**Who needs it and why**
- A rail operator's automation team builds stations for its own wheelset workshops.
- Dismounted wheelsets are checked by hand today. Cracks get missed and the work is slow.

**Product**
- A fixed portal station that tests both wheels of a wheelset with ultrasound.
- It covers the tread and inner rim face all the way round, and also finds tread surface cracks.
- Three stations a year. Premium plant: reliability comes before price.

**Wheelsets**
- Gauge 1,435 mm, wheel backs 1,360 mm apart, rims 135 mm wide, profile to EN 13715.
- Wheels 680 to 1,050 mm in diameter, axles up to 2,300 mm long, mass up to 2,500 kg.
- They roll in at up to 0.5 m/s and may stand 15 mm aside.
- Roll-in to roll-out within 4 minutes.

**Site**
- Floor area 4.0 x 4.0 m, height 5.0 m.
- Existing pit: 2,525 mm wide, 2,300 mm long, 740 mm deep. The floor over it must carry 1 kN on any spot.
- A 1 t crane passes overhead and is the only lifting gear. Shield the test gear from its drips. The structure must survive a 1 kN sideways knock at its top.
- Wet, oily workshop. Test water must be caught and reused.
- Supply: 400 V three-phase, 3.6 kW connected load, 6 bar air.

**Safety**
- Nothing may drop when any supply fails.
- No fence or gate may close the track. Anyone near the machine must stop it, to performance level d.

**Upkeep**
- A probe must be changeable without taking its holder apart.

The designer's answer:

**What the wheelset asks of the station**

The 2,500 kg wheelset weighs 24.5 kN. The probes weigh little but must sit flat on wheels from 680 to 1,050 mm. So I split the work: a roller stand in the pit bears the wheelset, and an overhead portal carries only test gear.

Rolling the wheelset under fixed probes would save the stand. But one turn to wet the wheel and one to record need 6.6 m of track at 1,050 mm, and the site has 4 m.

**Lifting and turning 2,500 kg**

Four 200 mm rollers, 560 mm apart along the track, rise 150 mm. The smallest wheel clears the rail by 35 mm, the largest by 70 mm. The smallest loads the rollers most: 24.5 / 4 / 0.768 = 8.0 kN each. The contact overhangs the inner bearing by 87 mm, so the 60 mm shaft sees 8.0 kN x 87 mm / 21,200 mm³ = 33 MPa. The shafts are C45. The rollers are hardened 42CrMo4, crowned so that a coned tread never rides on an edge.

Two 63 mm hydraulic cylinders give 37 kN at 60 bar and are rated at 35 kN together. They lift 24.5 kN plus about 4.5 kN of cradle. They stand at ±920 mm, close to the wheels, so the cradle beam bends little: 12.25 kN x 132 mm = 1.6 kN m, or 14 MPa in a 200 x 100 x 6 tube.

Cones at the rims push a wheelset up to 17 mm back to the middle while it is still on the rails. At a friction of 0.2 that takes 4.9 kN, shared by two 50 mm pillars: about 39 MPa each.

The 0.75 kW gearmotor gives 200 N m at 23 rpm. Spinning up an equivalent 1,250 kg to 0.24 m/s in 2 s takes 150 N, or 15 N m at the rollers. Wet friction on the two driven rollers passes about 140 N m. Slip is still possible, so an encoder and a once-a-turn mark check every turn.

**Catching it**

Levers under the flanges stop the wheelset. At 0.5 m/s and 2,500 kg it brings about 470 J, rotation included. The catch cylinder yields at 75 bar: 14.7 kN over the 34 mm that it gives way from 15 degrees down to 1, where the flange rides over the blade, takes up about 500 J. At 60 bar it would be 400 J, and the heaviest could come at only 0.46 m/s. If one flange arrives first, its lever passes the whole moment, which is greatest at the first touch: 14.7 kN x 146 mm = 2.15 kN m. With the smallest wheel, roughly 13.5 kN at the blade's tip then puts about 160 MPa in its 55 mm neck, and the 50 mm shaft sees 88 MPa. The keys press on their hubs with 86 kN on 3.5 x 76 mm, or 324 MPa, where the S355 yields at about 325. That leaves no reserve, so the relief valve must be set to 70 bar. The keys then press with 302 MPa, but 13.7 kN over 34 mm takes up only 467 J, no more than the wheelset brings. So the catch must also wait at 17 degrees instead of 15. Over 39 mm it then takes up 537 J, with 305 MPa on the keys and about 165 MPa in the neck. A rigid stop would throw the wheelset back.

**One ram for both wheels**

A lift over each wheel would double rack, gearbox and brake, although both treads stand at one height. One central ram with a 2,280 mm crossbeam does the job. It needs 467 mm of travel for the largest wheel and 871 mm for the smallest, and has 990 mm.

The lifted gear weighs about 3.4 kN. A ball screw would carry it, but 10 mm of lead lets the load drive the motor back with 5.4 N m, and over a metre of screw needs covering from spray. I choose a rack and an 80:1 worm. The motor's 3.2 N m x 80 x 0.6 on a 30 mm radius gives 5.1 kN, and the 5 N m peak gives 8 kN. At 100 mm/s the motor runs at 2,550 rpm of its 3,000. Its 8 N m brake holds the ram without relying on worm friction.

The pinion is cut on its own 35 mm shaft, which sits in the gearbox's hollow shaft. At peak, 8.5 kN x 22 mm / 4,200 mm³ is 45 MPa at the shoulder.

The 260 x 260 x 6 portal beam sags 0.4 mm under 8 kN over 3,100 mm. With the ram down for the smallest wheel, about 150 N of probe drag bends its 140 x 140 x 8 tube by about 0.15 mm.

**Fitting every diameter**

A fixed arc of probes fails. At 210 mm from the crown, a 680 mm wheel has fallen 73 mm and a 1,050 mm wheel 44 mm. That 29 mm difference is more than a probe's 15 mm float. So two hinged wings a side swing down, 46 degrees for the smallest wheel and 34 for the largest, of 52 available. One roller on each wing sets its distance, and the probes then use roughly 4 to 10 mm of their float.

Each strut is a 40 mm air cylinder. At 3 bar it lifts with 317 N on about 350 mm at the lowest position, 110 N m before friction. A wing with its face arm needs roughly 25 N m.

Each carrier slides on the crossbeam to place the tread probes 10 mm outside the rolling circle. The inner-face probes then stand 43 mm from the wheel, and a 50 mm stroke closes that and presses them in by 7 mm. Each wheel gets twelve ultrasonic probes and one eddy-current array for surface cracks. All sit in gimbals. Their pivots are hexagon-headed screws that back out, so a probe comes out while its fork and spring stay in place.

**Making three a year**

No part earns a tool. Frames are sawn box section and laser-cut S235 plate, welded and painted. Welding pulls them out of true, so bearing decks, cylinder seats and ram rail strips are machined afterwards. Carrier plates are 6061-T6, laser-cut or sawn, with bearing seats bored afterwards. Crossbeam and booms are sawn from slotted 6063 extrusion, so fittings on the crossbeam move without new holes. Gimbals are brass and stem bushes acetal, as both run wet. Guides, cylinders, gearboxes, probes, valves and electronics are bought.

**Water, cables and the crane**

Trays under the wheels drain by gravity to a sump, and a pump returns the water to the tank. Cables climb the left column, cross the beam, and reach the ram through a 300 mm chain and a loop over its top. Combs grip probe leads on both sides of each wing hinge.

A guard frame carries clear acrylic panes over most of both carriers. Round the ram and its energy chain the roof must stay open. So a steel tray of 1,040 x 340 mm, welded to the spacer under the ram, keeps drips off the electronics modules and the valve panel and lets them run off at its open ends. Sloping legs hold a top frame round the ram's upper end and the cable loop. A 1 kN knock shared by four posts gives 250 N x 4.6 m = 1.15 kN m, or 25 MPa of the 235 that S235 bears.

**Building and servicing**

The pit frame goes in first, then cylinders, cradle, levers, rails and gratings. Guard frame and portal follow. The left guide brackets are the datum, and the right pair is set against the ram before dowelling. Crossbeam and carriers are built on a bench, brought up under the ram and bolted to its flange. Gratings lift out to reach pump and power pack.

**Check against the brief**

- Diameters: met by geometry, 680 to 1,050 mm. At 1,050 mm the raised roller hood clears the tread by only 5 mm.
- Mass: met, 29 kN lifted against 35 kN.
- Axle length: met, 2,720 mm between the scanners.
- Arrival: to be tested. By the sums the catch takes up 537 J at 70 bar if it waits at 17 degrees, but only 467 J from the present 15, and the heaviest wheelset brings 470 J at 0.5 m/s. At 75 bar one flange arriving first would bring the lever hubs to their yield point.
- Offset: met, 17 mm.
- Coverage of tread, rim face and surface: to be tested on a reference wheelset.
- Cycle: about 95 s from the axis speeds. To be tested.
- Space: met for the station itself, about 3.5 x 3.5 m and 4.6 m high. The control cabinet stands apart and isn't counted. Whether it fits the 0.5 m left over, or may stand outside the 4.0 x 4.0 m, has to be settled with the buyer.
- Pit and floor load: rails, end plates and their screw heads take 2,294 of the pit's 2,300 mm, so the pit must be measured before the rails are cut. Cables and pipes also need ducts under the hall floor. Floor parts are laid out for 1 kN, to be tested.
- Crane: met. The heaviest lift is the cradle, about 450 kg of roughly 2,380 kg in all, and the crane lifts 1 t.
- Knock: met. As four separate cantilevers the posts sway about 7 mm at the side bands, 3.3 mm from the force and 3.6 mm from its moment above them. The bands pass the columns with 15 mm to spare. The top frame reaches 4.59 m and the cable loop 4.50 m, so the knock meets steel and not cables.
- Drips: missed in part. The tray covers the valve panel and the electronics modules. From the ram's middle, panel and modules reach 480 mm sideways and 143 mm to front or rear, and the tray 520 and 170 mm. Only where the cables pass does it end at 134 mm, over parts that reach 128 mm. The spacer's screws are reached through four 14 mm holes in the tray. Rubber plugs must close them afterwards, or water runs through onto the middle module and the valve island. The left carrier's inner probes stay bare, because the left roof bar stands 700 mm from the middle. At 545 mm it would cover most of them, but the energy chain bulges into it when the ram is halfway down. A cover for these probes that clears the chain has to be worked out. The tray costs about 55 N of lifting reserve.
- Water: missed in part. It is caught and reused, except splash that misses the trays and goes to the pit drain. A pump there must return it through an oil separator. How much splash there is, the separator's size and its place in the pit have to be worked out.
- Supply: met, because the control runs only one of power pack, lift and gearmotor at a time. Together the rated powers, 3.2 kW of motors and 0.4 kW at 24 V, would fill the 3.6 kW before any losses. One at a time, at most 1.1 + 0.37 kW of motors draws about 2.1 kW at 70% efficiency, and the 24 V supply about 0.5 kW. That leaves 1.0 kW for the control cabinet's own PC and a pump at the pit drain. The air cylinders work at 1 to 4.5 bar of the 6.
- Nothing drops: to be tested. The lift brake, load-holding valves on the cradle and check valves on the wings are there for it.
- Open track: missed in part. There is no fence or gate, but the parked probes hang about 1.5 m above the floor, so people must stoop under them. The soles must stay bare to meet the wheel, so striped pads, 25 mm thick, cover the outer ends of wings and face arms. The buyer has yet to be asked whether people may pass there stooping. If not, the ram must park higher, on a taller portal. The site's 5.0 m leave 0.4 m for that, so at most about 1.9 m of headroom, which the buyer would have to accept. Over these people one brake holds 3.4 kN, and only through gearbox, key and pinion. The ram needs a second, spring-closed brake that holds it without the gearbox, with at least 5.1 kN, 1.5 times the load. Whether it grips the guide rails or a rod of its own, and where it sits beside the guides, has to be worked out.
- Level d: scanners and two-channel stops are chosen for it. To be validated.
- Probe change: to be tested. In the tread rows only 5 mm separates facing screw heads. No screwdriver fits there, and with slotted heads the gimbal would have to come out with its probe. So the heads are hexagons, 5.5 mm across and 2.4 mm thick, for a thin spanner. A screw frees its probe after 3 mm, which leaves 2 mm to the next head. The spanner is to be tried in that gap.
- Wet, oily workshop and reliability: not shown. The motors, the valves, the turn encoder, the lift's proximity switches and the stop buttons are specified without a protection class and need one. The life of guides, bearings and seals has to be worked out.
- Price: not costed.

One more hazard stays open. Travel for small wheels lets the ram drive into a large one. Laser height sensors set the stopping height, and a touch switch stops the ram with 5 mm of float left. That helps only in the last 30 mm, where the ram creeps at 10 mm/s: at 100 mm/s a delay of 50 ms uses up the 5 mm. So the control must compare both height sensors before it allows full speed, and the stopping distance has to be worked out.

The model below lacks the ram's second brake, the pump and separator at the pit drain, the cover over the left carrier's inner probes, and the plugs in the tray under the ram. All of them must be added before its release. Its catch cylinders are still specified with 75 bar relief valves, which must become 70 bar by then too, and its catch still waits at 15 degrees, which must become 17.

design.py (build123d, millimetres) builds the pieces and their assembly, and ends with product, the parts list, where each made piece names the folder of its shop programs. Its other words: bodies: what moves as one, the first standing still; joins: how the copies of a body hold; joints: a tree, each at 0 in the pose drawn; stops: copies that meet at the end of a range; loops: pins that close a linkage; couples: gears, screws, belts and cables; springs: their two ends; cables: drawn only; order: each copy with the way it comes from, and how far; show: about six seconds of the product at work; stands: false if it is held, hung or bolted down; mounted: what a wall, door or bench holds; carries: the load of its use; yearly: how many are made in a year; spec: the ratings, loads, sizes and flows of such a product; drives: what moves each axis; tools: tool points with their payload. Part 1 of 5:

FILE: design.py
"""Portal robot for the ultrasonic test of railway wheelsets. x runs along the axle, y along the track.

Heights are given from the hall floor, on which the portal stands; the assembly's z = 0 is the floor of the roller stand's pit, PIT_DEPTH lower.
"""
from collections import defaultdict
from contextlib import contextmanager
from math import acos, asin, atan, atan2, cos, degrees, hypot, pi, radians, sin, sqrt, tan

from build123d import *


# Screws (ISO 4762, ISO 273 medium), circlips (DIN 471) and keys (DIN 6885)
PITCH = {4: 0.7, 5: 0.8, 6: 1, 8: 1.25, 10: 1.5, 12: 1.75, 16: 2, 24: 3}
CLEAR = {4: 4.5, 5: 5.5, 6: 6.6, 8: 9, 10: 11, 12: 13.5, 16: 17.5, 20: 22}
CAP_HEAD = {4: (7, 3), 5: (8.5, 4), 6: (10, 5), 8: (13, 6), 10: (16, 8), 12: (18, 10), 16: (24, 14)}  # head, socket
CIRCLIP = {10: (9.6, 1, 1.8, 3.3), 12: (11.5, 1, 1.8, 3.3), 20: (19, 1.2, 2.6, 4), 25: (23.9, 1.2, 3, 4.4), 35: (33, 1.5, 3.9, 5.6)}  # groove, thickness, back, lugs
KEY = {25: (8, 7, 4), 35: (10, 8, 5), 50: (14, 9, 5.5), 60: (18, 11, 7)}  # by shaft: width, height, depth in the shaft
RUN, SLIP, TIGHT, LEAD = 0.06, 0.05, 0.04, 0.5  # running play, play in keyed hubs and locking collars, press fit, lead-in chamfer
SHRINK, END_PLAY = 0.09, 0.5  # shrink fit on 60; room before a circlip, for the tolerance of rolled plate
FINE = {10: 1.25, 12: 1, 45: 1.5}  # pitches of piston rod (ISO 15552), proximity switch and cylinder nose
VENT = 20  # vents the closed tubes of weldments

# Track and wheelset
GAUGE, WHEEL_BACK, TREAD_X = 1435, 680, 750  # UIC 510-2: backs 1360 and rolling circles 1500 apart
WHEEL_R, RIM_W, FLANGE_H = 460, 135, 28
FLANGE_W, FLANGE_ANGLE, FLANGE_ROOT, TREAD_CONE = 32.5, 70, 13, 1 / 20  # EN 13715: a new flange, 10 above the rolling circle
RAIL_EDGE = 12  # the rail head's corners, R13 in EN 13674
WHEEL_Z = WHEEL_R + TREAD_CONE * (TREAD_X - GAUGE / 2 - RAIL_EDGE)
DISC_X, DISC_R, DISC_W = 480, 305, 110
JOURNAL_X = 960

# Main portal
COLUMN = (180, 260, 5)  # box sections: width, height, wall
COLUMN_X, COLUMN_Y, COLUMN_TOP = 1550, 340, 2700
COLUMN_FOOT, COLUMN_ANCHORS = (300, 760, 20), (230, 660)
HEAD_PLATE, HEAD_SCREWS = (180, 380, 20), (120, 325)
GUSSET, GUSSET_X = (240, 480, 12), 68
BEAM, BEAM_L, BEAM_CAP_T = (260, 260, 6), 3268, 6
COLUMN_L = COLUMN_TOP - COLUMN_FOOT[2]
PORTAL_FRONT = COLUMN_Y - COLUMN[1] / 2
BEAM_Z = COLUMN_TOP + 2 * HEAD_PLATE[2] + BEAM[1] / 2
BEAM_TOP = BEAM_Z + BEAM[1] / 2
HATCH, HATCH_SCREWS, HATCH_Z, HATCH_HOLE = (180, 140, 3), (140, 100), 2625, 24
TRAY, TRAY_L, TRAY_Z, TRAY_SCREWS = (200, 60, 1.5), 1230, (1130, 2365), 600
RIGHT_TRAY_Z, BRANCH_Z, BRANCH_SCREWS = 1290, 1355, [(0, -50), (0, 50)]
TRAY_SLOT, TRAY_SLOTS, TRAY_SLOT_Z = (28, 8), (50, 24), 33  # slot, its pitch and count, its height in the rims
STOP_CASE, STOP_Z, STOP_SCREWS, STOP_CLIP_Z = (72, 72, 56), 1340, [(-54, 0), (54, 0)], 1202
SERVICE_Z, SERVICE_SCREWS = 1180, [(-30, -38), (30, -38)]
RATING_PLATE, RATING_Z = (176, 155, 1), 1680
SIDE_BOX, SIDE_BOX_Z, SIDE_BOX_SCREWS = (220, 416, 50), 1350, [(0, -222), (0, 222)]
LATCH, LATCH_AT = (14, 80, 24), -30  # the lever that shuts its lid: width, length, height
BASE_BOX, BASE_BOX_Z, BASE_BOX_SCREWS = (320, 180, 150), 290, [(x, z) for x in (-108, 108) for z in (-70, 70)]
GLAND, GLAND_PITCH, GLANDS = (27, 22), 34, {1: (6, (22, 56)), -1: (9, (78, 112))}  # in the box's top and bottom: how many in a row, and the rows' depths
SCANNER, SCANNER_Z, SCANNER_SCREWS = (80, 80, 100), 260, [(-50, 0), (50, 0)]

# Guard frame
GUARD_Y = -70  # its middle, from the axle
POST, POST_X, POST_Y, POST_TOP = (100, 100, 4), 1475, 1600, 2650  # the side bands pass the columns 15 away, and sway 7
POST_FOOT, POST_ANCHORS = (160, 160, 10), (128, 128)
POST_CAP, CAP_SCREWS = (200, 200, 10), (168, 168)
POST_L = POST_TOP - POST_FOOT[2]
BAND, BAND_H, BAND_GAP = (40, 80, 2.5), 420, 2
FRONT_L, SIDE_L = 2 * POST_X - POST[0] - 2 * BAND_GAP, 2 * POST_Y - POST[0] - 2 * BAND_GAP
FRONT_BAND_Y, SIDE_BAND_X = POST_Y + (POST[0] - BAND[0]) / 2, POST_X - POST[0] / 2
BAND_Z, WINDOW_H = POST_TOP - BAND_H / 2, BAND_H - 2 * BAND[1]
FRONT_UPRIGHT, SIDE_UPRIGHT = 765, 503
TAB, TAB_SCREWS, BAND_SLEEVE = (64, 200, 10), 110, 18
PANE_T, PANE_LAP = 4, 12
ROOF_BAR, ROOF_BAR_X, ROOF_TIE_Y = (40, 40, 3), (-700, 475), 650  # the left bar clears the energy chain, which bulges as the ram comes down
ROOF_END, ROOF_SCREWS = (120, 40, 10), 84
ROOF_BAR_L = 2 * (FRONT_BAND_Y - ROOF_END[2]) - BAND[0]
ROOF_TIE_L = ROOF_BAR_X[1] - ROOF_BAR_X[0] - ROOF_BAR[0]
PENDANT_Z, PENDANT_SCREWS = 1265, [(-30, -140), (30, -140), (-30, 140), (30, 140)]
BUTTON_PITCH, CLIP_Z, CLIP_SCREW = 45, (145, 435, 725, 1015), 16

# Sloping top frame
LEG, LEG_FOOT_T, LEG_HEAD = (100, 100, 3), 12, (170, 170, 10)
LEG_FROM, LEG_TO = Vector(POST_X, POST_Y, POST_TOP + POST_CAP[2] + LEG_FOOT_T), Vector(905, 895, 4510)
LEG_RUN = LEG_FROM - LEG_TO
LEG_LEAN, LEG_PLAN = degrees(atan2(hypot(LEG_RUN.X, LEG_RUN.Y), -LEG_RUN.Z)), degrees(atan2(LEG_RUN.Y, LEG_RUN.X))
MID_RAIL, MID_Z = (50, 70, 3), 3590
LEG_MID = LEG_FROM + LEG_RUN * ((MID_Z - LEG_FROM.Z) / LEG_RUN.Z)
LEG_CHEEK = Vector(-sin(radians(LEG_PLAN)), cos(radians(LEG_PLAN)), 0) * (LEG[0] / 2)  # from a leg's axis to its side
TOP_RAIL, TOP_RAIL_L, TOP_TIE_X = (70, 70, 3), 1900, 765
TOP_TIE_L = 2 * LEG_TO.Y - TOP_RAIL[0]
EYE, EYE_AT = (130, 70, 12), 480

# Lift
LIFT_TRAVEL, OVERTRAVEL, BRAKING = 990, 5, 25  # the controller's travel, the way on to the switches, and from there to the buffers
LIFT_RANGE = (-OVERTRAVEL - BRAKING, LIFT_TRAVEL + OVERTRAVEL + BRAKING)
RAM, RAM_Z, RAM_L, RAM_CAP = (140, 140, 8), 2300, 2085, (160, 160, 12)
RAM_HOLE, RAM_HOLE_Z = 80, 4300  # takes the crane's hook
RAM_GUSSET, RAIL_STRIP = (45, 100, 10), (1620, 30, 5)  # the rails lie on strips, milled after welding
FLANGE, FLANGE_DOWELS = (250, 250, 20), [(-105, -105), (105, 105)]
FLANGE_SCREWS = [(a * i, b * j) for a, b in ((105, 25), (60, 105)) for i in (-1, 1) for j in (-1, 1)]
SPACER, SPACER_L, SPACER_FOOT = (160, 160, 6), 210, (250, 200, 20)
LIFT_PLATE, LIFT_PLATE_Z = (680, 500, 20), 2740
PAD, PAD_X, PAD_SCREWS = (80, 500, 20), 280, (-220, -50, 225)
LIFT_FACE = PORTAL_FRONT - PAD[2] - LIFT_PLATE[2]
GUIDE = {25: dict(rail=(23, 22, 16.6), m=6, bore=(7, 11, 9), block=(84, 58, 48), high=40, gap=5.5, holes=35, deep=8),
         15: dict(rail=(15, 15, 11), m=4, bore=(4.5, 7.5, 5.3), block=(61.4, 39.4, 34), high=28, gap=4.3, holes=26, deep=5)}  # ISO 12090-1
GUIDE_PITCH = 60
LIFT_RAIL_L, LIFT_RAIL_Y, LIFT_RAIL_Z, LIFT_BLOCK_Z = 1600, -15, 3235, (2535, 2945)
BRACKET, BRACKET_NOSE, BRACKET_SOLE = (114, 215, 80), 18, 32
BRACKET_SCREWS, BRACKET_PIN_X, BRACKET_DOWEL = (38, 44), 81, (8, 32)
LIFT_RAIL_X = RAM[0] / 2 + RAIL_STRIP[2]
BRACKET_X = LIFT_RAIL_X + GUIDE[25]["high"]
RACK_M, RACK, RACK_TEETH, RACK_Y = 3, 30, 120, 57  # module, bar, teeth, pitch line
RACK_L, RACK_SCREWS, RACK_SCREW_Y = RACK_TEETH * pi * RACK_M, range(-500, 501, 125), -16
PINION_TEETH, PINION_W, PINION_X, PINION_Z = 20, 32, 72, 2830
PINION_SHAFT_D, PINION_SHAFT_L, PINION_FILLET = 35, 230, 3.5  # for the hollow output shaft of a size 90 worm gearbox, 35 H8
PINION_Y = RACK_Y + RACK_M * PINION_TEETH / 2
RACK_Z = PINION_Z + 52.5 * pi * RACK_M
WORM_RATIO, WORM_OFFSET, MOTOR_X, MOTOR_Z = 80, 90, 295, 2990
QUILL_D, QUILL_X, QUILL_MOUTH = 50, (PINION_X + PINION_W, MOTOR_X + 64), PINION_FILLET + LEAD  # the hollow shaft: outside, ends, chamfer
NECK_D, NECK_X, PINION_KEY_X = 70, QUILL_X[0] + 2, 285  # the neck's bearing stands right behind the pinion
MOTOR_PLATE, MOTOR_PLATES = (38, 90, 1), [(0, -75, 212), (98, -45, 205)]  # rating plates, on the stator and on its terminal box
REDUCER_SCREWS, MOTOR_SCREWS = [(-85, -55), (-85, 55), (-45, -95), (25, -95)], 165 / sqrt(2)  # IEC 60072 flange FF165
REDUCER_FOOT, REDUCER_FOOT_T, SHIM_T = ((-100, 40), (-112, 70)), 12, 1
STOP_BLOCK, STOP_X, STOP_BLOCK_Z, BUFFER = (60, 80, 50), 28, 2525, (40, 30)
SWITCHES = [(-20, 2655), (-20, 2690), (-46, 2620)]  # home, upper and lower overtravel
LUG = (50, 70, 20)
CAMS = [(x, z + end + k * (LUG[0] / 2 - BRAKING)) for (x, z), end, k in zip(SWITCHES[1:], LIFT_RANGE, (-1, 1))]
SWITCH_Y, SWITCH_L = RAM[1] / 2 + LUG[1] + 2, 60
CLAMP, CLAMP_Z, CLAMP_SCREWS = (124, 26, 40), (2560, 3170, 3720), 108
CLAMP_WAY = (96, 16)

# Energy chain
LINK_PITCH, LINK_H, LINK_SWING, CHAIN_W, CHAIN_FOOT = 125, 90, 30, 300, 80
CHAIN_START, CHAIN_LINKS = (-455, -290, 3560), (4, 6, 9)  # links down, in the bend, and up
CHAIN_KINK = 180 / (CHAIN_LINKS[1] + 1)
CHAIN_SCREWS = (30, 200)
CHAIN_POST_T, CHAIN_GUSSET, CABLE_ARCH, DUMP_VALVE_AT = 10, (230, 220, 10), (186, 50), (-390, 590)
CHAIN_TOP = CHAIN_START[2] + (CHAIN_LINKS[2] - CHAIN_LINKS[0]) * LINK_PITCH

# Crossbeam
CROSSBEAM, CROSSBEAM_L, CROSSBEAM_Z = (100, 200), 2280, 1930
SLOT_PITCH, SLOT_LIP, SLOT_DEPTH, VOID, VOID_PITCH = 50, 5, 16, (60, 50), 55  # slot 10
CROSSBEAM_TOP = CROSSBEAM_Z + CROSSBEAM[1] / 2
PANEL, PANEL_Z, PANEL_NOTCH = (960, 390, 5), 1825, (280, 210)
PANEL_SCREWS = [(x, z) for x in (-330, 330) for z in (CROSSBEAM_Z - 25, CROSSBEAM_Z + 75)]
REGULATOR_X, REGULATOR_Z, WATER_VALVE_Z, FITTING_SCREWS = (-410, -255, 255), 1868, 1712, [(-32, -22), (32, -22)]
TERMINAL_AT, TERMINAL_SCREWS, COCK_AT = (-105, 1710), [(-88, 0), (88, 0)], (50, 1695)
MODULE_X, MODULE_SCREWS = (-300, 0, 300), [(-125, 25), (125, 25)]
SLIDE_POST, SLIDE_POST_FOOT, SLIDE_POST_X = (40, 150, 70), (100, 20), 565
SLIDE_Z, SLIDE_BOLTS = 2150, 32.5  # ISO 15552, bore 32
DRIP_ROOF, DRIP_ROOF_Z, DRIP_ROOF_NOTCH = (1040, 340, 20, 2), 2215, (300, 134)  # length, width, rims, sheet; the notch's width, and its edge from the middle

# Carrier: x counts outward from the middle of the track
SLIDE_RANGE, CLOSE_STROKE, WING_RANGE = (-50, 100), 50, 52
SLIDE_RAIL_L, SLIDE_RAIL_X, SLIDE_BLOCK_X = 410, 925, (835, 985)
SADDLE_W, SADDLE_T, SADDLE_TOP, SADDLE_BOTTOM = 120, 20, (775, 1095), (696, 1040)
SADDLE_DZ = CROSSBEAM[1] / 2 + GUIDE[15]["high"] + SADDLE_T / 2
CHEEK, CHEEK_X, CHEEK_SCREWS = (120, 2 * SADDLE_DZ + SADDLE_T, 10), 850, 70
MAST_X, MAST, MAST_FOOT = 970, (220, 382, 10), (40, 120, 40)
MAST_Z, MAST_FOOT_SCREWS, MAST_SCREWS = CROSSBEAM_Z + SADDLE_DZ + SADDLE_T / 2, 90, (50, 160)
BOOM, BOOM_L, BOOM_Z, STRUT_Y = (40, 60), 1640, 2430, 800
STRUT_FORK = (58, 36, BOOM[0] + 0.8, 12, 4)  # width, depth, gap, pin, set screw
VALVE_SCREWS = [(0, -110), (0, 110)]
HINGE_Y, HINGE_Z, HINGE_D, HINGE_SHAFT = 210, 1740, 25, (525, 812)
HANG_V = CROSSBEAM_Z - SADDLE_DZ - SADDLE_T / 2 - HINGE_Z
BEARER_T, BEARER_X, HANG_SCREWS, BEARER_DOWEL, LEAD_WAY_Y = 15, (703.5, 796.5), 80, (5, 20), 120
ARC_T, BAR, BAR_SCREWS, SHOE_BAR_L, SHOE_SCREWS = 10, (140, 54, 20), (-22, 22), 70, (-22, 22)
CLUSTER, WING_ROD_S, WING_ROD_D, WING_ROD = 210, 420, 20, (555, 988)  # along a wing, from its hinge
WING_BLOCK, WING_BLOCK_S, WING_BLOCK_SCREWS = (BAR[1], 30, 50), WING_ROD_S - 35, [(0, -15), (0, 15)]
SOLE, PROBE_PITCH, FLOAT, PRESSED = 160, 44, 15, 7  # soles below the hinges; their float, and how much of it a wheel takes
WORK_SLIDE, EDDY_X = 10, 10  # the tread probes run outside the rolling circle, clear of the flange, and the eddy array outside them
WORK_R = WHEEL_R - TREAD_CONE * WORK_SLIDE
GUIDE_ROLLER, GUIDE_ROLLER_L, GUIDE_ROLLER_S, AXLE_D = (50, 24), 53, 92, 10
END_PAD, ARM_PAD_W = (25, 14, 9), 36  # thickness, the wing pad's tongue, the arm pad's lips
GUIDE_ROLLER_V = round(sqrt((WORK_R + GUIDE_ROLLER[0] / 2) ** 2 - GUIDE_ROLLER_S**2) - WORK_R - SOLE + PRESSED, 1)
YOKE_X, ARM_T, ARM_X, SLEEVE = 533, 12, 565, (35, 44, 105)  # sleeve: journal, collar, length
BUSH, ARM_HUB, ARM_SLOT = (28, 11.5, 35, 1.5), (42, 46, 66), 2  # bush: seat, length, flange; hub: seat, shoulder, length
HANGER, HANGER_SCREWS, HANGER_V, FACE_V, FACE_S = (56, 174, 20), 30, -45, -174, 90  # the face probes lie within a worn rim, 32 deep
CLOSER_X, CLOSER_NOSE = 1040, (45, 33)
MANIFOLD_V, MANIFOLD_SCREWS, JUNCTION_SCREWS = -100, [(-12, 0), (12, 0)], [(-56, 0), (56, 0)]
ARCH_S, ARCH_SPAN, ARM_TOP = 215, 290, 28
COMB, COMB_S, COMB_Y, COMB_SCREWS, COMB_WAYS = (12, 22, 70), 70, 155, [(0, -18), (0, 18)], range(30, 63, 8)
HEIGHT_SCREWS, MARK_AT = [(-18, 0), (18, 0)], (160, 1665)

# Probe holder: heights over the sole
PROBE, ARRAY, GIMBAL, GIMBAL_WALL = (20, 30.5), (80, 16), (34, 8), 5
PIVOT_Z, PIVOT_D, PIVOT_BORE, PIVOT_SINK, PIVOT_THREAD = 10, 2.5, 2.6, 4, (4, 6)
PORT_Z, PORT_L = (21, 27), 3  # a probe's socket and its water nipple
FORK, FORK_GAP, FORK_TOP, FORK_BRIDGE = (48, 41.5, 20), 35, 47, 15
STEM_D, STEM_BORE, STEM_L, STEM_THREAD, STEM_PITCH, BAR_Z = 6, 6.2, 60, 9.5, 32, FORK_TOP + FLOAT
STEM_HEAD, STEM_BUSH, TOUCH = (10, 4.5), (10, 12), 10  # bush: seat, shoulder; the float at which the touch switch stops the lift
TOUCH_X, TOUCH_V = TREAD_X + EDDY_X + STEM_HEAD[0] / 2 + 2, FORK_TOP + STEM_L + STEM_HEAD[1] + TOUCH - SOLE
SPRING = dict(wire=1, outer=12, active_coils=5, free_length=29, fitted_length=24)
SPRING_SEAT, SPRING_SINK, GIMBAL_SWING = 13, 4.5, 10.5

# Roller stand, lowered in its pit, with the wheelset on the rails
STAND_STROKE, LEVER_RANGE, LEVER_CENTRES = 150, 60, 3.5
ROLLER, ROLLER_X, ROLLER_Y, ROLLER_Z, SHAFT_D = (200, 60), 765, 280, -110, 60
CROWN_R, CROWN_W = 500, 48  # the rollers' crown falls toward the rail, and bears any tread from 1:15 to 1:40
CONTACT_X = ROLLER_X + CROWN_W - CROWN_R * TREAD_CONE
ROLLER_REACH = WHEEL_R - TREAD_CONE * (CONTACT_X - TREAD_X) + ROLLER[0] / 2 - CROWN_R * TREAD_CONE**2 / 2
WHEEL_RISE = ROLLER_Z + STAND_STROKE + sqrt(ROLLER_REACH**2 - ROLLER_Y**2) - WHEEL_Z
COLLAR, RING_D, RING_LOCK, HUB_LOCK = (72, 15), 82, 36, 58  # the locking collars of bearing rings and encoder hub: their screws' places
PILLOW_H, PILLOW_FOOT, PILLOW_BOLTS, PILLOW_X = 70, 25, 184, (875, 1005)
GEAR_M, GEAR_TEETH, GEAR_W, GEAR_HUB, GEAR_X = 5, 32, 45, (100, 25), 1050
SHAFT_END = GEAR_X + GEAR_W + GEAR_HUB[1]
GEAR_KEY_X = SHAFT_END - 27
DRIVE_Z, GEARMOTOR_X, ENCODER_X, KEY_L = ROLLER_Z - GEAR_M * GEAR_TEETH, 100, -100, {25: 40, 35: 80, 50: 90, 60: 45}
TORQUE_ARM, TORQUE_SCREWS = (100, 60, 10), [(-105, -35), (-105, -5)]
TETHER, TETHER_R, TETHER_HOLES = (50, 40, 25, 0.5), 2, (30, 15)  # length, web, flanges, strip; its screws: apart, and from the web
DECK, DECK_X, DECK_MIDDLE, DECK_DRAINS = (210, 890, 20), 940, (300, 2), (80, 240)  # the bearings' seats are milled after welding; the middle stays as rolled
DECK_Z = ROLLER_Z - PILLOW_H - DECK[2] / 2
HOOD_T, HOOD_X, HOOD_SCREWS, HOOD_GAP = 4, 762, 130, (71, 570)  # flush with the floor; the wheel sinks into the gap
HOOD = (DECK[1] + 2 * HOOD_T, 205, HOOD_T, 483)  # width, height, sheet, length
CRADLE, CRADLE_L, CRADLE_Z, RIB, RIB_X = (200, 100, 6), 2080, -290, (300, 40, 20), (865, 1015)
TETHER_Y = CRADLE[0] / 2 + TORQUE_ARM[0]
ENCODER_SCREWS = [(TETHER_Y + TETHER_HOLES[1] - ROLLER_Y, CRADLE_Z - DRIVE_Z + k * TETHER_HOLES[0] / 2) for k in (-1, 1)]
DRIFT_ROLLER, DRIFT_POST, DRIFT_COLLAR = (62, 29), (50, 83), 3.1
DRIFT_SEAT = DRIFT_ROLLER[0] - TIGHT
DRIFT_CONE = (90, 36, 60, 82)  # diameter and height of its barrel and of its tip: it centres a wheelset that stands up to 17 aside
DRIFT_X = WHEEL_BACK + RIM_W + DRIFT_CONE[0] / 2 + 2.5  # UIC 510-2: backs to 1363 apart, rims to 136 wide
SUPPLY_X, SUPPLY_Y, PLINTH, SUPPLY_ANCHORS, DUCT_X = 1010, -920, 100, [(0, -260), (0, 260)], 1250
SUMP, SUMP_Y = (280, 160, 90), -550
JACK_X, JACK_PAD, JACK_FOOT, JACK_SEAT, JACK_SCREWS = 920, (100, 190, 16), (130, 130, 20), (140, 140, 16), (100, 100)
JACK_FLANGE, JACK_FLANGE_SCREWS = (70, 190, 16), [(0, -80), (0, 80)]
PILLAR_X, PILLAR, SOCKET, SOCKET_BORE, SOCKET_BUSH = 500, (50, 270), (80, 60, 220), 56, (75, 5, 110)
PILLAR_PLAY = 0.2
PIT_DEPTH, SILL, SILL_L = 740, (200, 100, 8), 2000
SILL_Z = SILL[1] / 2 - PIT_DEPTH
PIT_BEAM, PIT_BEAM_L, PIT_TIE_Y, PIT_CAP_T = (80, 80, 5), 520, 430, 5
RAIL, RAIL_ENDS, RAIL_SCREWS, RAIL_SINK = (40, 80), (-1350, 900), 44, 18
PROP_D, PROP_Y, PROP_L = 40, (-1260, 810), PIT_DEPTH - POST_FOOT[2] - RAIL[1]
WHEEL_SENSOR, WHEEL_SENSOR_Z, WHEEL_SENSOR_SCREWS = (80, 30, 36), -60, [(-50, 0), (50, 0)]
RAIL_X, SILL_TOP, PIT_BEAM_TOP = (GAUGE + RAIL[0]) / 2, SILL_Z + SILL[1] / 2, SILL_Z + PIT_BEAM[1] / 2
RAIL_POST_L = -RAIL[1] - PIT_BEAM_TOP - JACK_SEAT[2] - JACK_FOOT[2]
LEVER_Y, LEVER_Z, LEVER_D, LEVER_SHAFT_L, LEVER_T, LEVER_X, LEVER_HUB = 560, -135, 50, 1522, 25, 702.5, 62
HUB, HUB_X, LEVER_BUSH, SHAFT_WASHER = (78, 100), 665, (55, 30, 65, 2.5), (65, 6)
CRANK, CRANK_X, PIN_D, LUG_H = 150, -632, 25, 60
LEVER_FORK = (56, 52, LEVER_T + 2, PIN_D, 6)
CRANK_PIN = (-CRANK * cos(radians(LEVER_RANGE / 2)), -CRANK * sin(radians(LEVER_RANGE / 2)))
LEVER_RAM_L = hypot(LEVER_Y + CRANK_PIN[0] - PIT_TIE_Y, LEVER_Z + CRANK_PIN[1] - PIT_BEAM_TOP - LUG_H)
END_PLATE_T, END_SCREWS, COVER, COVER_SCREWS = 12, (-22, -58), (1340, 50, 5), 1100
COVER_L, COVER_BEND, COVER_EDGE, SLACK_HOLE = (1860, 420), 8, 11, 7
JOIST, JOIST_X = (40, 60, 3), (-520, 0, 520)
DRIP_TRAY, DRIP_X, DRIP_SCREWS, NIPPLE, NIPPLE_AT = (760, 240, 40, 1.5), 710, 120, (12, 1.5, 40), (0, 9)
GRATING, GRATING_X, GRATING_Y = (480, 440, 30, 40), 1010, (-1130, -680, 680)
LEDGE, LEDGE_L, LEDGE_SCREWS, GRATING_CLIPS, CLIP_SINK = (50, 5), 420, (340, 28), (440, 240), 12  # angle; its screws: apart, and below its top
PIT_WALL = GRATING_X - RAIL_X - RAIL[0] / 2  # rail and pit wall, from a grating's middle


# ---------------------------------------------------------------- features that many pieces share
X, Y, Z = Vector(1, 0, 0), Vector(0, 1, 0), Vector(0, 0, 1)
BOTH, CUT = (-1, 1), Mode.SUBTRACT
ON, UNDER = (Align.CENTER, Align.CENTER, Align.MIN), (Align.CENTER, Align.CENTER, Align.MAX)


def side(x=0, y=0, z=0, up=Z, along=None):
    """A work plane. Its first axis is x, or y where it looks along x."""
    return Plane((x, y, z), x_dir=along or (Y if abs(up.X) > 0.99 else X), z_dir=up)


def grid(a, b, x=0, y=0):
    return [(x + i * a / 2, y + j * b / 2) for i in BOTH for j in BOTH]


def pair(a, x=0, y=0):
    return [(x + i * a / 2, y) for i in BOTH]


def mirrored(half):
    return half + [(-x, y) for x, y in reversed(half)]


def outline(corners, radius=0):
    with BuildSketch() as sketch:
        with BuildLine():
            Polyline(corners, close=True)
        make_face()
        if radius:
            fillet(sketch.vertices(), radius)
    return sketch.sketch


def drilled(plane, points, d, depth):
    with Locations(plane), Locations(*points):
        Cylinder(d / 2, depth, align=UNDER, mode=CUT)


def tapped(plane, points, m, depth):
    """Blind threads; the core hole goes three pitches deeper."""
    drilled(plane, points, m, depth)
    drilled(plane, points, m - PITCH[m], depth + 3 * PITCH[m])


def boss(plane, d, height, points=((0, 0),)):
    with Locations(plane), Locations(*points):
        Cylinder(d / 2, height, align=ON)


def block(xs, ys, zs, mode=Mode.ADD, radius=0):
    """A block between limits; a single size is centred. Its upright edges may be rounded."""
    (x0, x1), (y0, y1), (z0, z1) = (s if isinstance(s, tuple) else (-s / 2, s / 2) for s in (xs, ys, zs))
    extrude(Pos(0, 0, z0) * outline([(x0, y0), (x1, y0), (x1, y1), (x0, y1)], radius), z1 - z0, dir=Z, mode=mode)


def lead_in(piece, diameters):
    """Chamfers both mouths of these bores."""
    for d in diameters:
        chamfer(piece.edges().filter_by(GeomType.CIRCLE).filter_by(lambda e: e.is_closed and abs(2 * e.radius - d) < 0.01), LEAD)


def plate(corners, t, holes=(), radius=0, seats=()):
    """A flat piece about z = 0; holes are (diameter, points), and the diameters in seats have a lead-in."""
    with BuildPart() as flat:
        extrude(outline(corners, radius), t / 2, both=True)
        for d, points in holes:
            with Locations(*points):
                Hole(d / 2)
        lead_in(flat, seats)
    return flat.part


def pad(size, holes=(), radius=0):
    w, h, t = size
    return plate(mirrored([(w / 2, -h / 2), (w / 2, h / 2)]), t, holes, radius)


def tube(section, length, mitres=(0, 0)):
    """EN 10219 box section along z, about its middle."""
    w, h, wall = section
    with BuildPart() as bar:
        with BuildSketch():
            RectangleRounded(w, h, 2 * wall)
            RectangleRounded(w - 2 * wall, h - 2 * wall, wall, mode=CUT)
        extrude(amount=length / 2 + w, both=True)
        for end, mitre in zip(BOTH, mitres):
            split(bisect_by=Plane((0, 0, end * length / 2), z_dir=(end * tan(radians(mitre)), 0, -end)))
    return bar.part


def turned(steps, bore=0, lead=LEAD):
    """A round piece along z from (diameter, from, to) steps, chamfered at both ends."""
    rim = [point for d, a, b in steps for point in ((d / 2, a), (d / 2, b))]
    (r0, z0), (r1, z1), r = rim[0], rim[-1], bore / 2
    inside = [(r + lead, z1), (r, z1 - lead), (r, z0 + lead), (r + lead, z0)] if bore else [(0, z1), (0, z0)]
    with BuildPart() as piece:
        revolve(Plane.XZ * outline([(r0 - lead, z0), (r0, z0 + lead), *rim[1:-1], (r1, z1 - lead), (r1 - lead, z1), *inside]), Axis.Z)
    return piece.part


def grooved(d, start, end, grooves):
    """The steps of a running shaft with circlip grooves that begin at the given places."""
    root, width = CIRCLIP[d][0], CIRCLIP[d][1] + 0.1
    stations = [start, *(z + dz for z in grooves for dz in (0, width)), end]
    return [(root if k % 2 else d - RUN, a, b) for k, (a, b) in enumerate(zip(stations, stations[1:]))]


def headed_pin(fork):
    """It slips through the fork, and a circlip keeps it."""
    grip, _, _, d, _ = fork
    return turned([(d + 5, -4, 0), *grooved(d, 0, grip + 5, [grip + END_PLAY])])


def keyway_top(shaft):
    return shaft / 2 + KEY[shaft][1] - KEY[shaft][2] + 0.3


def keyway(shaft, zs):
    block((0, keyway_top(shaft)), KEY[shaft][0], zs, CUT)


def key_seats(shaft, places):
    """Closed seats on the +x side of a shaft along z."""
    for z in places:
        with BuildSketch(side(shaft / 2 - KEY[shaft][2], 0, z, X, Z)) as seat:
            SlotOverall(KEY_L[shaft] + 0.2, KEY[shaft][0])
        extrude(seat.sketch, shaft, mode=CUT)


def toothed_disc(module, teeth, width):
    """20 degree involute teeth, one of them on +x."""
    pitch_r, backlash = module * teeth / 2, 0.05 * module
    base, tip, root = pitch_r * cos(radians(20)), pitch_r + module, pitch_r - 1.25 * module
    hob_tip, run_out = pi * module / 4 - 1.25 * module * tan(radians(20)) + backlash / 2, 1.25 * module / tan(radians(20))
    foot = hypot(root, run_out)

    def involute(r):
        roll = acos(base / r)
        return r, (pi * module / 2 - backlash) / (2 * pitch_r) + tan(radians(20)) - radians(20) - tan(roll) + roll

    def at(place, tooth, way):
        return Vector(place[0], 0).rotate(Axis.Z, 360 * tooth / teeth + way * degrees(place[1]))

    flank = [involute(foot + (tip - foot) * (k / 5) ** 1.5) for k in range(6)]
    blend = [(hypot(root, s), pi / teeth - (hob_tip - s - 0.14 * module * (1 - s / run_out)) / pitch_r - atan2(s, root)) for s in (0, run_out / 3, run_out / 1.5)] + flank[:1]
    with BuildPart() as gear:
        with BuildSketch():
            with BuildLine():
                for k in range(teeth):
                    for way in BOTH:
                        for curve in (blend, flank):
                            Spline([at(place, k, way) for place in curve])
                    RadiusArc(at(flank[-1], k, -1), at(flank[-1], k, 1), -tip)
                    RadiusArc(at(blend[0], k, 1), at(blend[0], k + 1, -1), -root)
            make_face()
        extrude(amount=width, dir=Z)
    return gear.part


def spur_gear(module, teeth, width, hub, bore, screw):
    """A tooth stands over the keyway and its set screw."""
    with BuildPart() as gear:
        add(toothed_disc(module, teeth, width))
        boss(side(z=width), *hub)
        Hole(bore / 2)
        chamfer(gear.edges().filter_by(GeomType.CIRCLE).filter_by(lambda e: abs(e.radius - bore / 2) < 0.01), LEAD)
        keyway(bore, (0, width + hub[1]))
        drilled(side(hub[0] / 2, 0, width + hub[1] / 2, X), [(0, 0)], screw, hub[0] / 2)
    return gear.part


def folded(line, t, length, radius=None):
    """Bent sheet, its inside radius its thickness unless given; line is the middle of the sheet in y and z, the bends run along x."""
    with BuildPart() as sheet:
        with BuildSketch(Plane.YZ):
            with BuildLine():
                FilletPolyline(line, radius=(radius or t) + t / 2)
            trace(line_width=t)
        extrude(amount=length / 2, both=True)
    return sheet.part


def channel(width, height, t, length, radius=None):
    return folded(mirrored([((width - t) / 2, height), ((width - t) / 2, t / 2)]), t, length, radius)


def rail_holes(length):
    count = int((length - 16) // GUIDE_PITCH)
    return [((k - count / 2) * GUIDE_PITCH, 0) for k in range(count + 1)]


def block_holes(size, x=0, y=0):
    return grid(GUIDE[size]["holes"], GUIDE[size]["holes"], x, y)


def shifted(points, x=0, y=0):
    return [(a + x, b + y) for a, b in points]


# ---------------------------------------------------------------- main portal
def column(left):
    floor, wall = -COLUMN_FOOT[2] - COLUMN_L / 2, COLUMN[2]
    front, flank = side(0, -COLUMN[1] / 2, floor, -Y), side(-COLUMN[0] / 2, 0, floor, -X, -Y)
    tray_screws = [(0, z + k * TRAY_SCREWS / 2) for z in (TRAY_Z if left else [RIGHT_TRAY_Z]) for k in BOTH]
    with BuildPart() as upright:
        add(tube(COLUMN, COLUMN_L))
        drilled(front, grid(*HATCH_SCREWS, y=HATCH_Z) + shifted(STOP_SCREWS, y=STOP_Z), 5, wall)
        drilled(front, [(0, HATCH_Z)], HATCH_HOLE, wall)  # inspection hole
        drilled(side(COLUMN[0] / 2, 0, floor, X) if left else flank, shifted(SCANNER_SCREWS, y=SCANNER_Z), 5, wall)
        if left:
            drilled(front, shifted(SERVICE_SCREWS, y=SERVICE_Z), 5, wall)
            drilled(flank, tray_screws + shifted(BASE_BOX_SCREWS, y=BASE_BOX_Z), 6, wall)
        else:
            drilled(front, [(CLIP_SCREW, STOP_CLIP_Z)], 4, wall)
            drilled(flank, shifted(SIDE_BOX_SCREWS, y=SIDE_BOX_Z), 6, wall)
            drilled(side(0, COLUMN[1] / 2, floor, Y, -X), tray_screws, 6, wall)
    return upright.part


def make_left_column():
    return column(left=True)


def make_right_column():
    return column(left=False)


def make_column_foot():
    return pad(COLUMN_FOOT, [(CLEAR[20], grid(*COLUMN_ANCHORS)), (VENT, [(0, 0)])], 15)


def make_column_gusset():
    reach, high, t = GUSSET
    return plate([(15, 0), (reach, 0), (reach, 25), (25, high), (0, high), (0, 15)], t)


def make_column_head():
    return pad(HEAD_PLATE, [(CLEAR[16], grid(*HEAD_SCREWS)), (VENT, [(0, 0)])], 8)


def make_beam_seat():
    return pad(HEAD_PLATE, [(16, grid(*HEAD_SCREWS))], 8)


def make_portal_beam():
    return tube(BEAM, BEAM_L)


def make_beam_cap():
    return pad((BEAM[0] - BEAM[2], BEAM[1] - BEAM[2], BEAM_CAP_T), [(8, [(0, 25 - BEAM[1] / 2)])], 12)


def make_column_hatch():
    return pad(HATCH, [(CLEAR[5], grid(*HATCH_SCREWS))], 4)


def make_cable_tray():
    width, height, t = TRAY
    with BuildPart() as tray:
        add(channel(width, height, t, TRAY_L))
        with BuildSketch(side(z=TRAY_SLOT_Z, up=Y)), GridLocations(TRAY_SLOTS[0], 1, TRAY_SLOTS[1], 1):
            SlotOverall(*TRAY_SLOT)
        extrude(amount=width, both=True, mode=CUT)
        with BuildSketch(), GridLocations(TRAY_SLOTS[0], width / 2, TRAY_SLOTS[1], 2):
            SlotOverall(*TRAY_SLOT)
        extrude(amount=t, mode=CUT)
        drilled(side(z=t), pair(TRAY_SCREWS), CLEAR[6], t)
    return tray.part


def make_rating_plate():
    return pad(RATING_PLATE, radius=4)


# ---------------------------------------------------------------- guard frame
def make_post():
    return tube(POST, POST_L)


def make_control_post():
    with BuildPart() as post:
        add(make_post())
        front = side(0, -POST[1] / 2, -POST_FOOT[2] - POST_L / 2, -Y)
        drilled(front, shifted(PENDANT_SCREWS, y=PENDANT_Z) + [(CLIP_SCREW, z) for z in CLIP_Z], 4, POST[2])
    return post.part


def make_post_foot():
    return pad(POST_FOOT, [(CLEAR[12], grid(*POST_ANCHORS)), (VENT, [(0, 0)])], 6)


def make_post_cap():
    return pad(POST_CAP, [(CLEAR[10], grid(*CAP_SCREWS)), (VENT, [(0, 0)])], 6)


def make_band_tab():
    return pad(TAB, [(10, [(BAND_GAP + (BAND[1] - TAB[0]) / 2, k * TAB_SCREWS / 2) for k in BOTH])])


def make_band_top_rail():
    with BuildPart() as rail:
        add(tube(BAND, FRONT_L))
        holes = [point for x in ROOF_BAR_X for point in pair(ROOF_SCREWS, x, (BAND[1] - ROOF_BAR[1]) / 2)]
        drilled(side(x=-BAND[0] / 2, up=-X, along=Z), holes, BAND_SLEEVE + 0.2, BAND[0])
    return rail.part


def make_band_bottom_rail():
    return tube(BAND, FRONT_L)


def make_band_side_rail():
    return tube(BAND, SIDE_L)


def make_band_plug():
    """Welded into the ends of the side rails, which stand half clear of the posts."""
    w, h, wall = BAND
    return pad((w - 2 * wall - 0.2, h - 2 * wall - 0.2, wall), [(5, [(0, -28)])], wall)


def make_band_upright():
    return tube(BAND, WINDOW_H)


def make_band_end():
    with BuildPart() as end:
        add(make_band_upright())
        drilled(side(x=BAND[0] / 2, up=X, along=Z), pair(TAB_SCREWS), BAND_SLEEVE + 0.2, BAND[0])
    return end.part


def make_band_sleeve():
    """Welded into the tube, which a screw would else crush"""
    with BuildPart() as sleeve:
        Cylinder(BAND_SLEEVE / 2, BAND[0])
        Hole(CLEAR[10] / 2)
    return sleeve.part


def pane(pitch):
    return pad((pitch - BAND[1] + 2 * PANE_LAP, WINDOW_H + 2 * PANE_LAP, PANE_T), radius=4)


def make_middle_pane():
    return pane(FRONT_UPRIGHT)


def make_outer_pane():
    return pane((FRONT_L - BAND[1]) / 2 - FRONT_UPRIGHT)


def make_side_pane():
    return pane(2 * SIDE_UPRIGHT)


def make_roof_bar():
    return tube(ROOF_BAR, ROOF_BAR_L)


def make_roof_tie():
    return tube(ROOF_BAR, ROOF_TIE_L)


def make_roof_bar_end():
    return pad(ROOF_END, [(10, pair(ROOF_SCREWS)), (12, [(0, 0)])])


def roof_pane(bar_x):
    """From a roof bar to the side band, notched for the post's cap."""
    x0, x1, y1 = abs(bar_x) + 2, SIDE_BAND_X + BAND[0] / 2 - 4, FRONT_BAND_Y + BAND[0] / 2 - 4
    nx, ny = POST_X - POST_CAP[0] / 2 - 4, POST_Y - POST_CAP[1] / 2 - 4
    return plate(shifted([(x0, 2), (x1, 2), (x1, ny), (nx, ny), (nx, y1), (x0, y1)], -abs(bar_x)), PANE_T, radius=4)


def make_left_roof_pane():
    return roof_pane(ROOF_BAR_X[0])


def make_right_roof_pane():
    return roof_pane(ROOF_BAR_X[1])


def make_middle_roof_pane():
    return pad((ROOF_BAR_X[1] - ROOF_BAR_X[0] - 4, FRONT_BAND_Y - ROOF_TIE_Y + BAND[0] - 8, PANE_T), radius=4)


def make_leg():
    return tube(LEG, LEG_RUN.length, (-LEG_LEAN, -LEG_LEAN))


def make_leg_foot():
    return pad((*POST_CAP[:2], LEG_FOOT_T), [(10, grid(*CAP_SCREWS)), (VENT, [(0, 0)])], 6)


def make_leg_head():
    return pad(LEG_HEAD, radius=6)


def make_middle_rail():
    return tube(MID_RAIL, 2 * (LEG_MID + LEG_CHEEK).X, (LEG_PLAN - 90, 90 - LEG_PLAN))


def make_middle_tie():
    return tube(MID_RAIL, 2 * (LEG_MID - LEG_CHEEK).Y, (-LEG_PLAN, LEG_PLAN))


def make_top_rail():
    return tube(TOP_RAIL, TOP_RAIL_L)


def make_top_tie():
    return tube(MID_RAIL, TOP_TIE_L)


def make_top_rail_cap():
    return pad((TOP_RAIL[0] - TOP_RAIL[2], TOP_RAIL[1] - TOP_RAIL[2], TOP_RAIL[2]), [(5, [(0, -22)])], 5)


def make_lifting_eye():
    length, high, t = EYE
    with BuildPart() as eye:
        add(plate(mirrored([(length / 2, 0), (22, high)]), t, [(32, [(0, high / 2)])]))
        fillet(eye.edges().filter_by(Axis.Z).group_by(Axis.Y)[-1], 30)
    return eye.part


# ---------------------------------------------------------------- lift
def make_lift_pad():
    return pad(PAD, [(12, [(0, z) for z in PAD_SCREWS])], 4)


def bracket_pins(hands=BOTH):
    return [(k * (BRACKET_X + BRACKET_PIN_X), z - LIFT_PLATE_Z) for k in hands for z in LIFT_BLOCK_Z]


def bracket_screws(hands=BOTH):
    return [point for pin in bracket_pins(hands) for point in grid(*BRACKET_SCREWS, *pin)]


def make_lift_plate():
    return pad(LIFT_PLATE, [(CLEAR[12], [(k * PAD_X, z) for k in BOTH for z in PAD_SCREWS]),
                            (CLEAR[10], pair(36, STOP_X, STOP_BLOCK_Z - LIFT_PLATE_Z)), (BRACKET_DOWEL[0], bracket_pins()),
                            (10, bracket_screws() + shifted(REDUCER_SCREWS, MOTOR_X, PINION_Z - LIFT_PLATE_Z)),
                            (12.5, shifted(SWITCHES, y=-LIFT_PLATE_Z))], 10)


def make_guide_bracket():
    """Its foot lies on y = 0, the guide block on x = 0."""
    foot, reach, high = BRACKET
    with BuildPart() as bracket:
        extrude(outline([(0, 0), (0, -reach), (BRACKET_NOSE, -reach), (BRACKET_NOSE, -140), (36, -BRACKET_SOLE), (foot, -BRACKET_SOLE), (foot, 0)]), high / 2, both=True)
        fillet(bracket.edges().filter_by(Axis.Z).filter_by(lambda e: 0 < e.center().X < foot and e.center().Y > -reach), 20)
        drilled(side(x=BRACKET_NOSE, up=X), block_holes(25, LIFT_RAIL_Y - LIFT_FACE), CLEAR[6], BRACKET_NOSE)
        drilled(side(up=Y), grid(*BRACKET_SCREWS, BRACKET_PIN_X), CLEAR[10], BRACKET_SOLE)
        drilled(side(up=Y), [(BRACKET_PIN_X, 0)], BRACKET_DOWEL[0], BRACKET_SOLE)
    return bracket.part


def make_reducer_shim():
    """Its thickness is chosen for the rack's backlash"""
    (x0, x1), (z0, z1) = REDUCER_FOOT
    return plate([(x0, z0), (x1, z0), (x1, z1), (x0, z1)], SHIM_T, [(CLEAR[10], REDUCER_SCREWS)], 2)


def make_stop_block():
    w, reach, t = STOP_BLOCK
    with BuildPart() as stop:
        Box(w, reach, t)
        drilled(side(z=t / 2), [(0, -15)], 8, t)
        tapped(side(y=reach / 2, up=Y), pair(36), 10, 22)
    return stop.part


def make_ram():
    floor, half, wall = -RAM_Z - RAM_L / 2, RAM[0] / 2, RAM[2]
    with BuildPart() as ram:
        add(tube(RAM, RAM_L))
        drilled(side(half, LIFT_RAIL_Y, floor + LIFT_RAIL_Z, X, Z), rail_holes(LIFT_RAIL_L), 6, RAM[0])
        drilled(side(half, RACK_Y + RACK_SCREW_Y, floor + RACK_Z, X), [(0, z) for z in RACK_SCREWS], 8, wall)
        drilled(side(0, -half, floor, -Y), [point for z in CLAMP_Z for point in pair(CLAMP_SCREWS, y=z)], 5, wall + 2)
        drilled(side(0, -half, floor, -Y), [(0, RAM_HOLE_Z)], RAM_HOLE, wall)
    return ram.part


def make_rail_strip():
    return pad(RAIL_STRIP, [(CLEAR[6], rail_holes(LIFT_RAIL_L))])


def make_ram_cap():
    return pad(RAM_CAP, [(VENT, [(0, 0)])], 8)


def make_ram_flange():
    return pad(FLANGE, [(CLEAR[12], FLANGE_SCREWS), (10, FLANGE_DOWELS), (100, [(0, 0)])], 8)


def make_ram_gusset():
    reach, high, t = RAM_GUSSET
    return plate([(10, 0), (reach, 0), (reach, 12), (12, high), (0, high), (0, 10)], t)


def make_ram_lug():
    return pad(LUG)


def make_spacer_flange():
    return pad(FLANGE, [(12, FLANGE_SCREWS), (10, FLANGE_DOWELS), (100, [(0, 0)])], 8)


def make_spacer():
    return tube(SPACER, SPACER_L)


def make_spacer_foot():
    """Its screws are reached through the flange's holes above them."""
    return pad(SPACER_FOOT, [(CLEAR[8], FLANGE_SCREWS[:4]), (80, [(0, 0)])], 8)


def make_drip_roof():
    """A tray with open ends round the spacer, notched for the cables; the spacer foot's screws are reached through it."""
    length, width, high, t = DRIP_ROOF
    notch, edge = DRIP_ROOF_NOTCH
    with BuildPart() as roof:
        add(channel(width, high, t, length))
        block(notch, (-width, -edge), (-1, high + 1), CUT)
        block(notch, (-edge, t - edge), (0, high))
        block(SPACER[0] + 0.4, SPACER[1] + 0.4, (-1, t + 1), CUT, 2 * SPACER[2])
        drilled(side(z=t), FLANGE_SCREWS[:4], 14, t)
    return roof.part

def make_rack():
    """Along z, its pitch line on y = 0 and its teeth toward +y."""
    pitch, slope = pi * RACK_M, tan(radians(20))
    with BuildPart() as rack:
        block(RACK, (RACK_M - RACK, RACK_M), RACK_L)
        gap = outline(mirrored([(pitch / 4 - 1.25 * RACK_M * slope, -1.25 * RACK_M), (pitch / 4 + RACK_M * slope, RACK_M)]))
        with BuildSketch(side(x=RACK / 2, up=-X, along=Z)), GridLocations(pitch, 1, RACK_TEETH, 1):
            add(gap)
        extrude(amount=RACK, dir=-X, mode=CUT)
        for d, depth in ((CLEAR[8], RACK), (14, 9)):
            drilled(side(x=RACK / 2, up=X), [(RACK_SCREW_Y, z) for z in RACK_SCREWS], d, depth)
    return rack.part


def make_pinion():
    """Its teeth are cut on its own shaft. A screw in the shaft's end draws its back against the gearbox's hollow shaft."""
    end = PINION_W + PINION_SHAFT_L
    with BuildPart() as pinion:
        add(toothed_disc(RACK_M, PINION_TEETH, PINION_W))
        boss(side(z=PINION_W), PINION_SHAFT_D - SLIP, PINION_SHAFT_L)
        shoulder = pinion.edges().filter_by(GeomType.CIRCLE).group_by(SortBy.RADIUS)[0].sort_by(Axis.Z)[0]
        fillet(shoulder, PINION_FILLET)
        chamfer(pinion.edges().sort_by(Axis.Z)[-1], 1)
        key_seats(PINION_SHAFT_D, [PINION_KEY_X - PINION_X])
        tapped(side(z=end), [(0, 0)], 10, 22)
    return pinion.part


def make_cable_clamp():
    length, high, t = CLAMP
    with BuildPart() as clamp:
        with BuildSketch():
            Rectangle(length, high, align=(Align.CENTER, Align.MAX))
            RectangleRounded(CLAMP_WAY[0], 2 * CLAMP_WAY[1], 7, mode=CUT)
        extrude(amount=t / 2, both=True)
        drilled(side(y=-high, up=-Y), pair(CLAMP_SCREWS), CLEAR[5], high)
    return clamp.part


def make_chain_post():
    """Stands on the beam and reaches forward to the chain's fixed end; drawn in y and z from the beam's top."""
    y, z = CHAIN_START[1], CHAIN_START[2] - LINK_PITCH / 2 - BEAM_TOP
    near, far, high = y - CHAIN_W / 2, y + CHAIN_W / 2, CHAIN_GUSSET[1]
    arch = shifted(mirrored([(-CABLE_ARCH[0] / 2, 0), (-CABLE_ARCH[0] / 2, CABLE_ARCH[1])]), COLUMN_Y)
    rear = COLUMN_Y + BEAM[0] / 2
    corners = [*arch, (rear, 0), (rear, high), (far, high), (far, z + 110), (near, z + 110), (near, 60), (far, 60), (PORTAL_FRONT - 40, 0)]
    return plate(corners, CHAIN_POST_T, [(CLEAR[8], grid(*CHAIN_SCREWS[::-1], y, z)), (180, [(y, z - 220)]), (4, shifted(FITTING_SCREWS, *DUMP_VALVE_AT))], 12)


def make_chain_gusset():
    return pad(CHAIN_GUSSET)


def make_chain_arm():
    """Reaches from the ram's front to the chain's moving end; drawn in y and z."""
    root, tip = -RAM[1] / 2, CHAIN_START[1] - CHAIN_W / 2
    return plate([(root, -190), (root, 110), (tip, 110), (tip, -40), (root - 70, -40)], CHAIN_POST_T, [(CLEAR[8], grid(*CHAIN_SCREWS[::-1], CHAIN_START[1]))])


# ---------------------------------------------------------------- crossbeam
def crossbeam_section():
    w, h = CROSSBEAM
    slot = outline(mirrored([(5, 1), (5, -SLOT_LIP), (10, -SLOT_LIP), (10, -9), (5, -SLOT_DEPTH)]))
    with BuildSketch() as section:
        RectangleRounded(w, h, 4)
        for turn, reach, count in ((0, h, 2), (90, w, 4), (180, h, 2), (270, w, 4)):
            with Locations(Rot(0, 0, turn) * Pos(0, reach / 2)), GridLocations(SLOT_PITCH, 1, count, 1):
                add(slot, mode=CUT)
        with GridLocations(1, VOID_PITCH, 1, 3):
            RectangleRounded(*VOID, 5, mode=CUT)
    return section.sketch


def make_crossbeam():
    with BuildPart() as beam:
        extrude(crossbeam_section(), CROSSBEAM_L / 2, both=True)
        for k in BOTH:
            holes = [point for x in BOTH for point in shifted(rail_holes(SLIDE_RAIL_L), x * SLIDE_RAIL_X)]
            tapped(side(y=k * CROSSBEAM[1] / 2, up=Y * k, along=Z), holes, 4, 12)
    return beam.part


def make_valve_panel():
    (w, h, t), (notch_w, notch_h) = PANEL, PANEL_NOTCH
    seats = [(x, z) for x in REGULATOR_X for z in (REGULATOR_Z, WATER_VALVE_Z)] + [COCK_AT, MARK_AT]
    threads = [point for seat in seats for point in shifted(FITTING_SCREWS, *seat)] + shifted(TERMINAL_SCREWS, *TERMINAL_AT)
    corners = mirrored([(w / 2, -h / 2), (w / 2, h / 2), (notch_w / 2, h / 2), (notch_w / 2, h / 2 - notch_h)])
    return plate(corners, t, [(CLEAR[8], shifted(PANEL_SCREWS, y=-PANEL_Z)), (4, shifted(threads, y=-PANEL_Z))], 5)


def make_slide_post():
    (w, high, t), (foot, sole) = SLIDE_POST, SLIDE_POST_FOOT
    with BuildPart() as post:
        extrude(outline(mirrored([(foot / 2, 0), (foot / 2, sole), (w / 2, sole), (w / 2, high)])), t / 2, both=True)
        fillet(post.edges().filter_by(Axis.Z).filter_by(lambda e: abs(e.center().X) < w and e.center().Y < high - 1), 11)
        drilled(side(y=sole, up=Y), grid(foot - 20, SLOT_PITCH), CLEAR[8], sole)
        drilled(side(x=w / 2, up=X), grid(SLIDE_BOLTS, SLIDE_BOLTS, SLIDE_Z - CROSSBEAM_TOP), CLEAR[6], w)
    return post.part


# ---------------------------------------------------------------- carriers
def saddle_plate(ends, hung_at, hole):
    """Its outer face is +z, and its origin the middle of its length."""
    middle = sum(ends) / 2
    top = side(-middle, 0, SADDLE_T / 2)
    with BuildPart() as saddle:
        Box(ends[1] - ends[0], SADDLE_W, SADDLE_T)
        for d, depth in ((CLEAR[4], SADDLE_T), (8, 4.4)):
            drilled(top, [point for x in SLIDE_BLOCK_X for point in block_holes(15, x)], d, depth)
        drilled(top, hung_at, hole, SADDLE_T)
        for k in BOTH:
            tapped(side(-middle, k * SADDLE_W / 2, 0, Y * k), pair(CHEEK_SCREWS, CHEEK_X), 8, 16)
    return saddle.part


def hang_screws():
    return [(x, k * HANG_SCREWS / 2) for x in (*BEARER_X, CLOSER_X - BEARER_T / 2) for k in BOTH]


def make_saddle_top():
    return saddle_plate(SADDLE_TOP, [(MAST_X, k * MAST_FOOT_SCREWS / 2) for k in BOTH], 8)


def make_saddle_bottom():
    with BuildPart() as saddle:
        add(saddle_plate(SADDLE_BOTTOM, hang_screws(), CLEAR[6]))
        drilled(side(-sum(SADDLE_BOTTOM) / 2, 0, SADDLE_T / 2), [(x, 0) for x in BEARER_X], BEARER_DOWEL[0], SADDLE_T)
    return saddle.part


def make_saddle_cheek():
    return pad(CHEEK, [(CLEAR[8], grid(CHEEK_SCREWS, 2 * SADDLE_DZ))], 4)


def make_mast_foot():
    w, length, high = MAST_FOOT
    with BuildPart() as foot:
        Box(w, length, high)
        drilled(side(z=high / 2, along=Y), pair(MAST_FOOT_SCREWS), CLEAR[8], high)
        drilled(side(x=w / 2, up=X), pair(MAST_SCREWS[0]), 8, w)
    return foot.part


def mast_screws():
    return pair(MAST_SCREWS[0], y=MAST_FOOT[2] / 2) + pair(MAST_SCREWS[1], y=BOOM_Z - MAST_Z)


def make_mast_plate():
    w, high, t = MAST
    corners = mirrored([(SADDLE_W / 2, 0), (w / 2, 50), (w / 2, high)])
    return plate(corners, t, [(CLEAR[8], mast_screws()), (10, [(0, SLIDE_Z - MAST_Z)])], 5)


def boom_section():
    w, h = BOOM
    with BuildSketch() as section:
        RectangleRounded(w, h, 3)
        with GridLocations(w, 32, 2, 2):
            Rectangle(10, 6, mode=CUT)
        with GridLocations(1, 32, 1, 2):
            RectangleRounded(20, 12, 3, mode=CUT)
    return section.sketch


def make_boom():
    with BuildPart() as boom:
        extrude(boom_section(), BOOM_L / 2, both=True)
        flank = side(x=BOOM[0] / 2, up=X, along=Z)
        drilled(flank, pair(MAST_SCREWS[1]), 8, BOOM[0])
        drilled(flank, pair(2 * STRUT_Y), 12, BOOM[0])
        drilled(side(y=BOOM[1] / 2, up=Y), VALVE_SCREWS, 4, 10)
    return boom.part


def make_strut_pin():
    return headed_pin(STRUT_FORK)


def hung_plate(half, holes, seats=()):
    """Hangs from the saddle by its milled edge; drawn along the track from the height of the hinges."""
    with BuildPart() as hung:
        add(plate(mirrored(half + [(SADDLE_W / 2 + 10, HANG_V)]), BEARER_T, holes, 12, seats))
        tapped(side(y=HANG_V, up=Y), pair(HANG_SCREWS), 6, 16)
    return hung.part


def make_bearer():
    low, (pin, pin_l) = BAR_Z - SOLE, BEARER_DOWEL
    holes = [(HINGE_D, pair(2 * HINGE_Y)), (24, [(0, 0), *pair(2 * LEAD_WAY_Y)]), (12.5, [(STEM_PITCH / 2, TOUCH_V)]),
             (CLEAR[5], [(y, low + BAR[2] / 2) for y in SHOE_SCREWS]), (4, [point for k in BOTH for point in shifted(COMB_SCREWS, k * COMB_Y)])]
    with BuildPart() as bearer:
        add(hung_plate([(40, low), (90, -35), (HINGE_Y + 28, -26), (HINGE_Y + 28, 26)], holes, [HINGE_D]))
        for d, depth in ((pin, pin_l / 2), (pin - 0.15, pin_l / 2 + 2)):
            drilled(side(y=HANG_V, up=Y), [(0, 0)], d, depth)
    return bearer.part
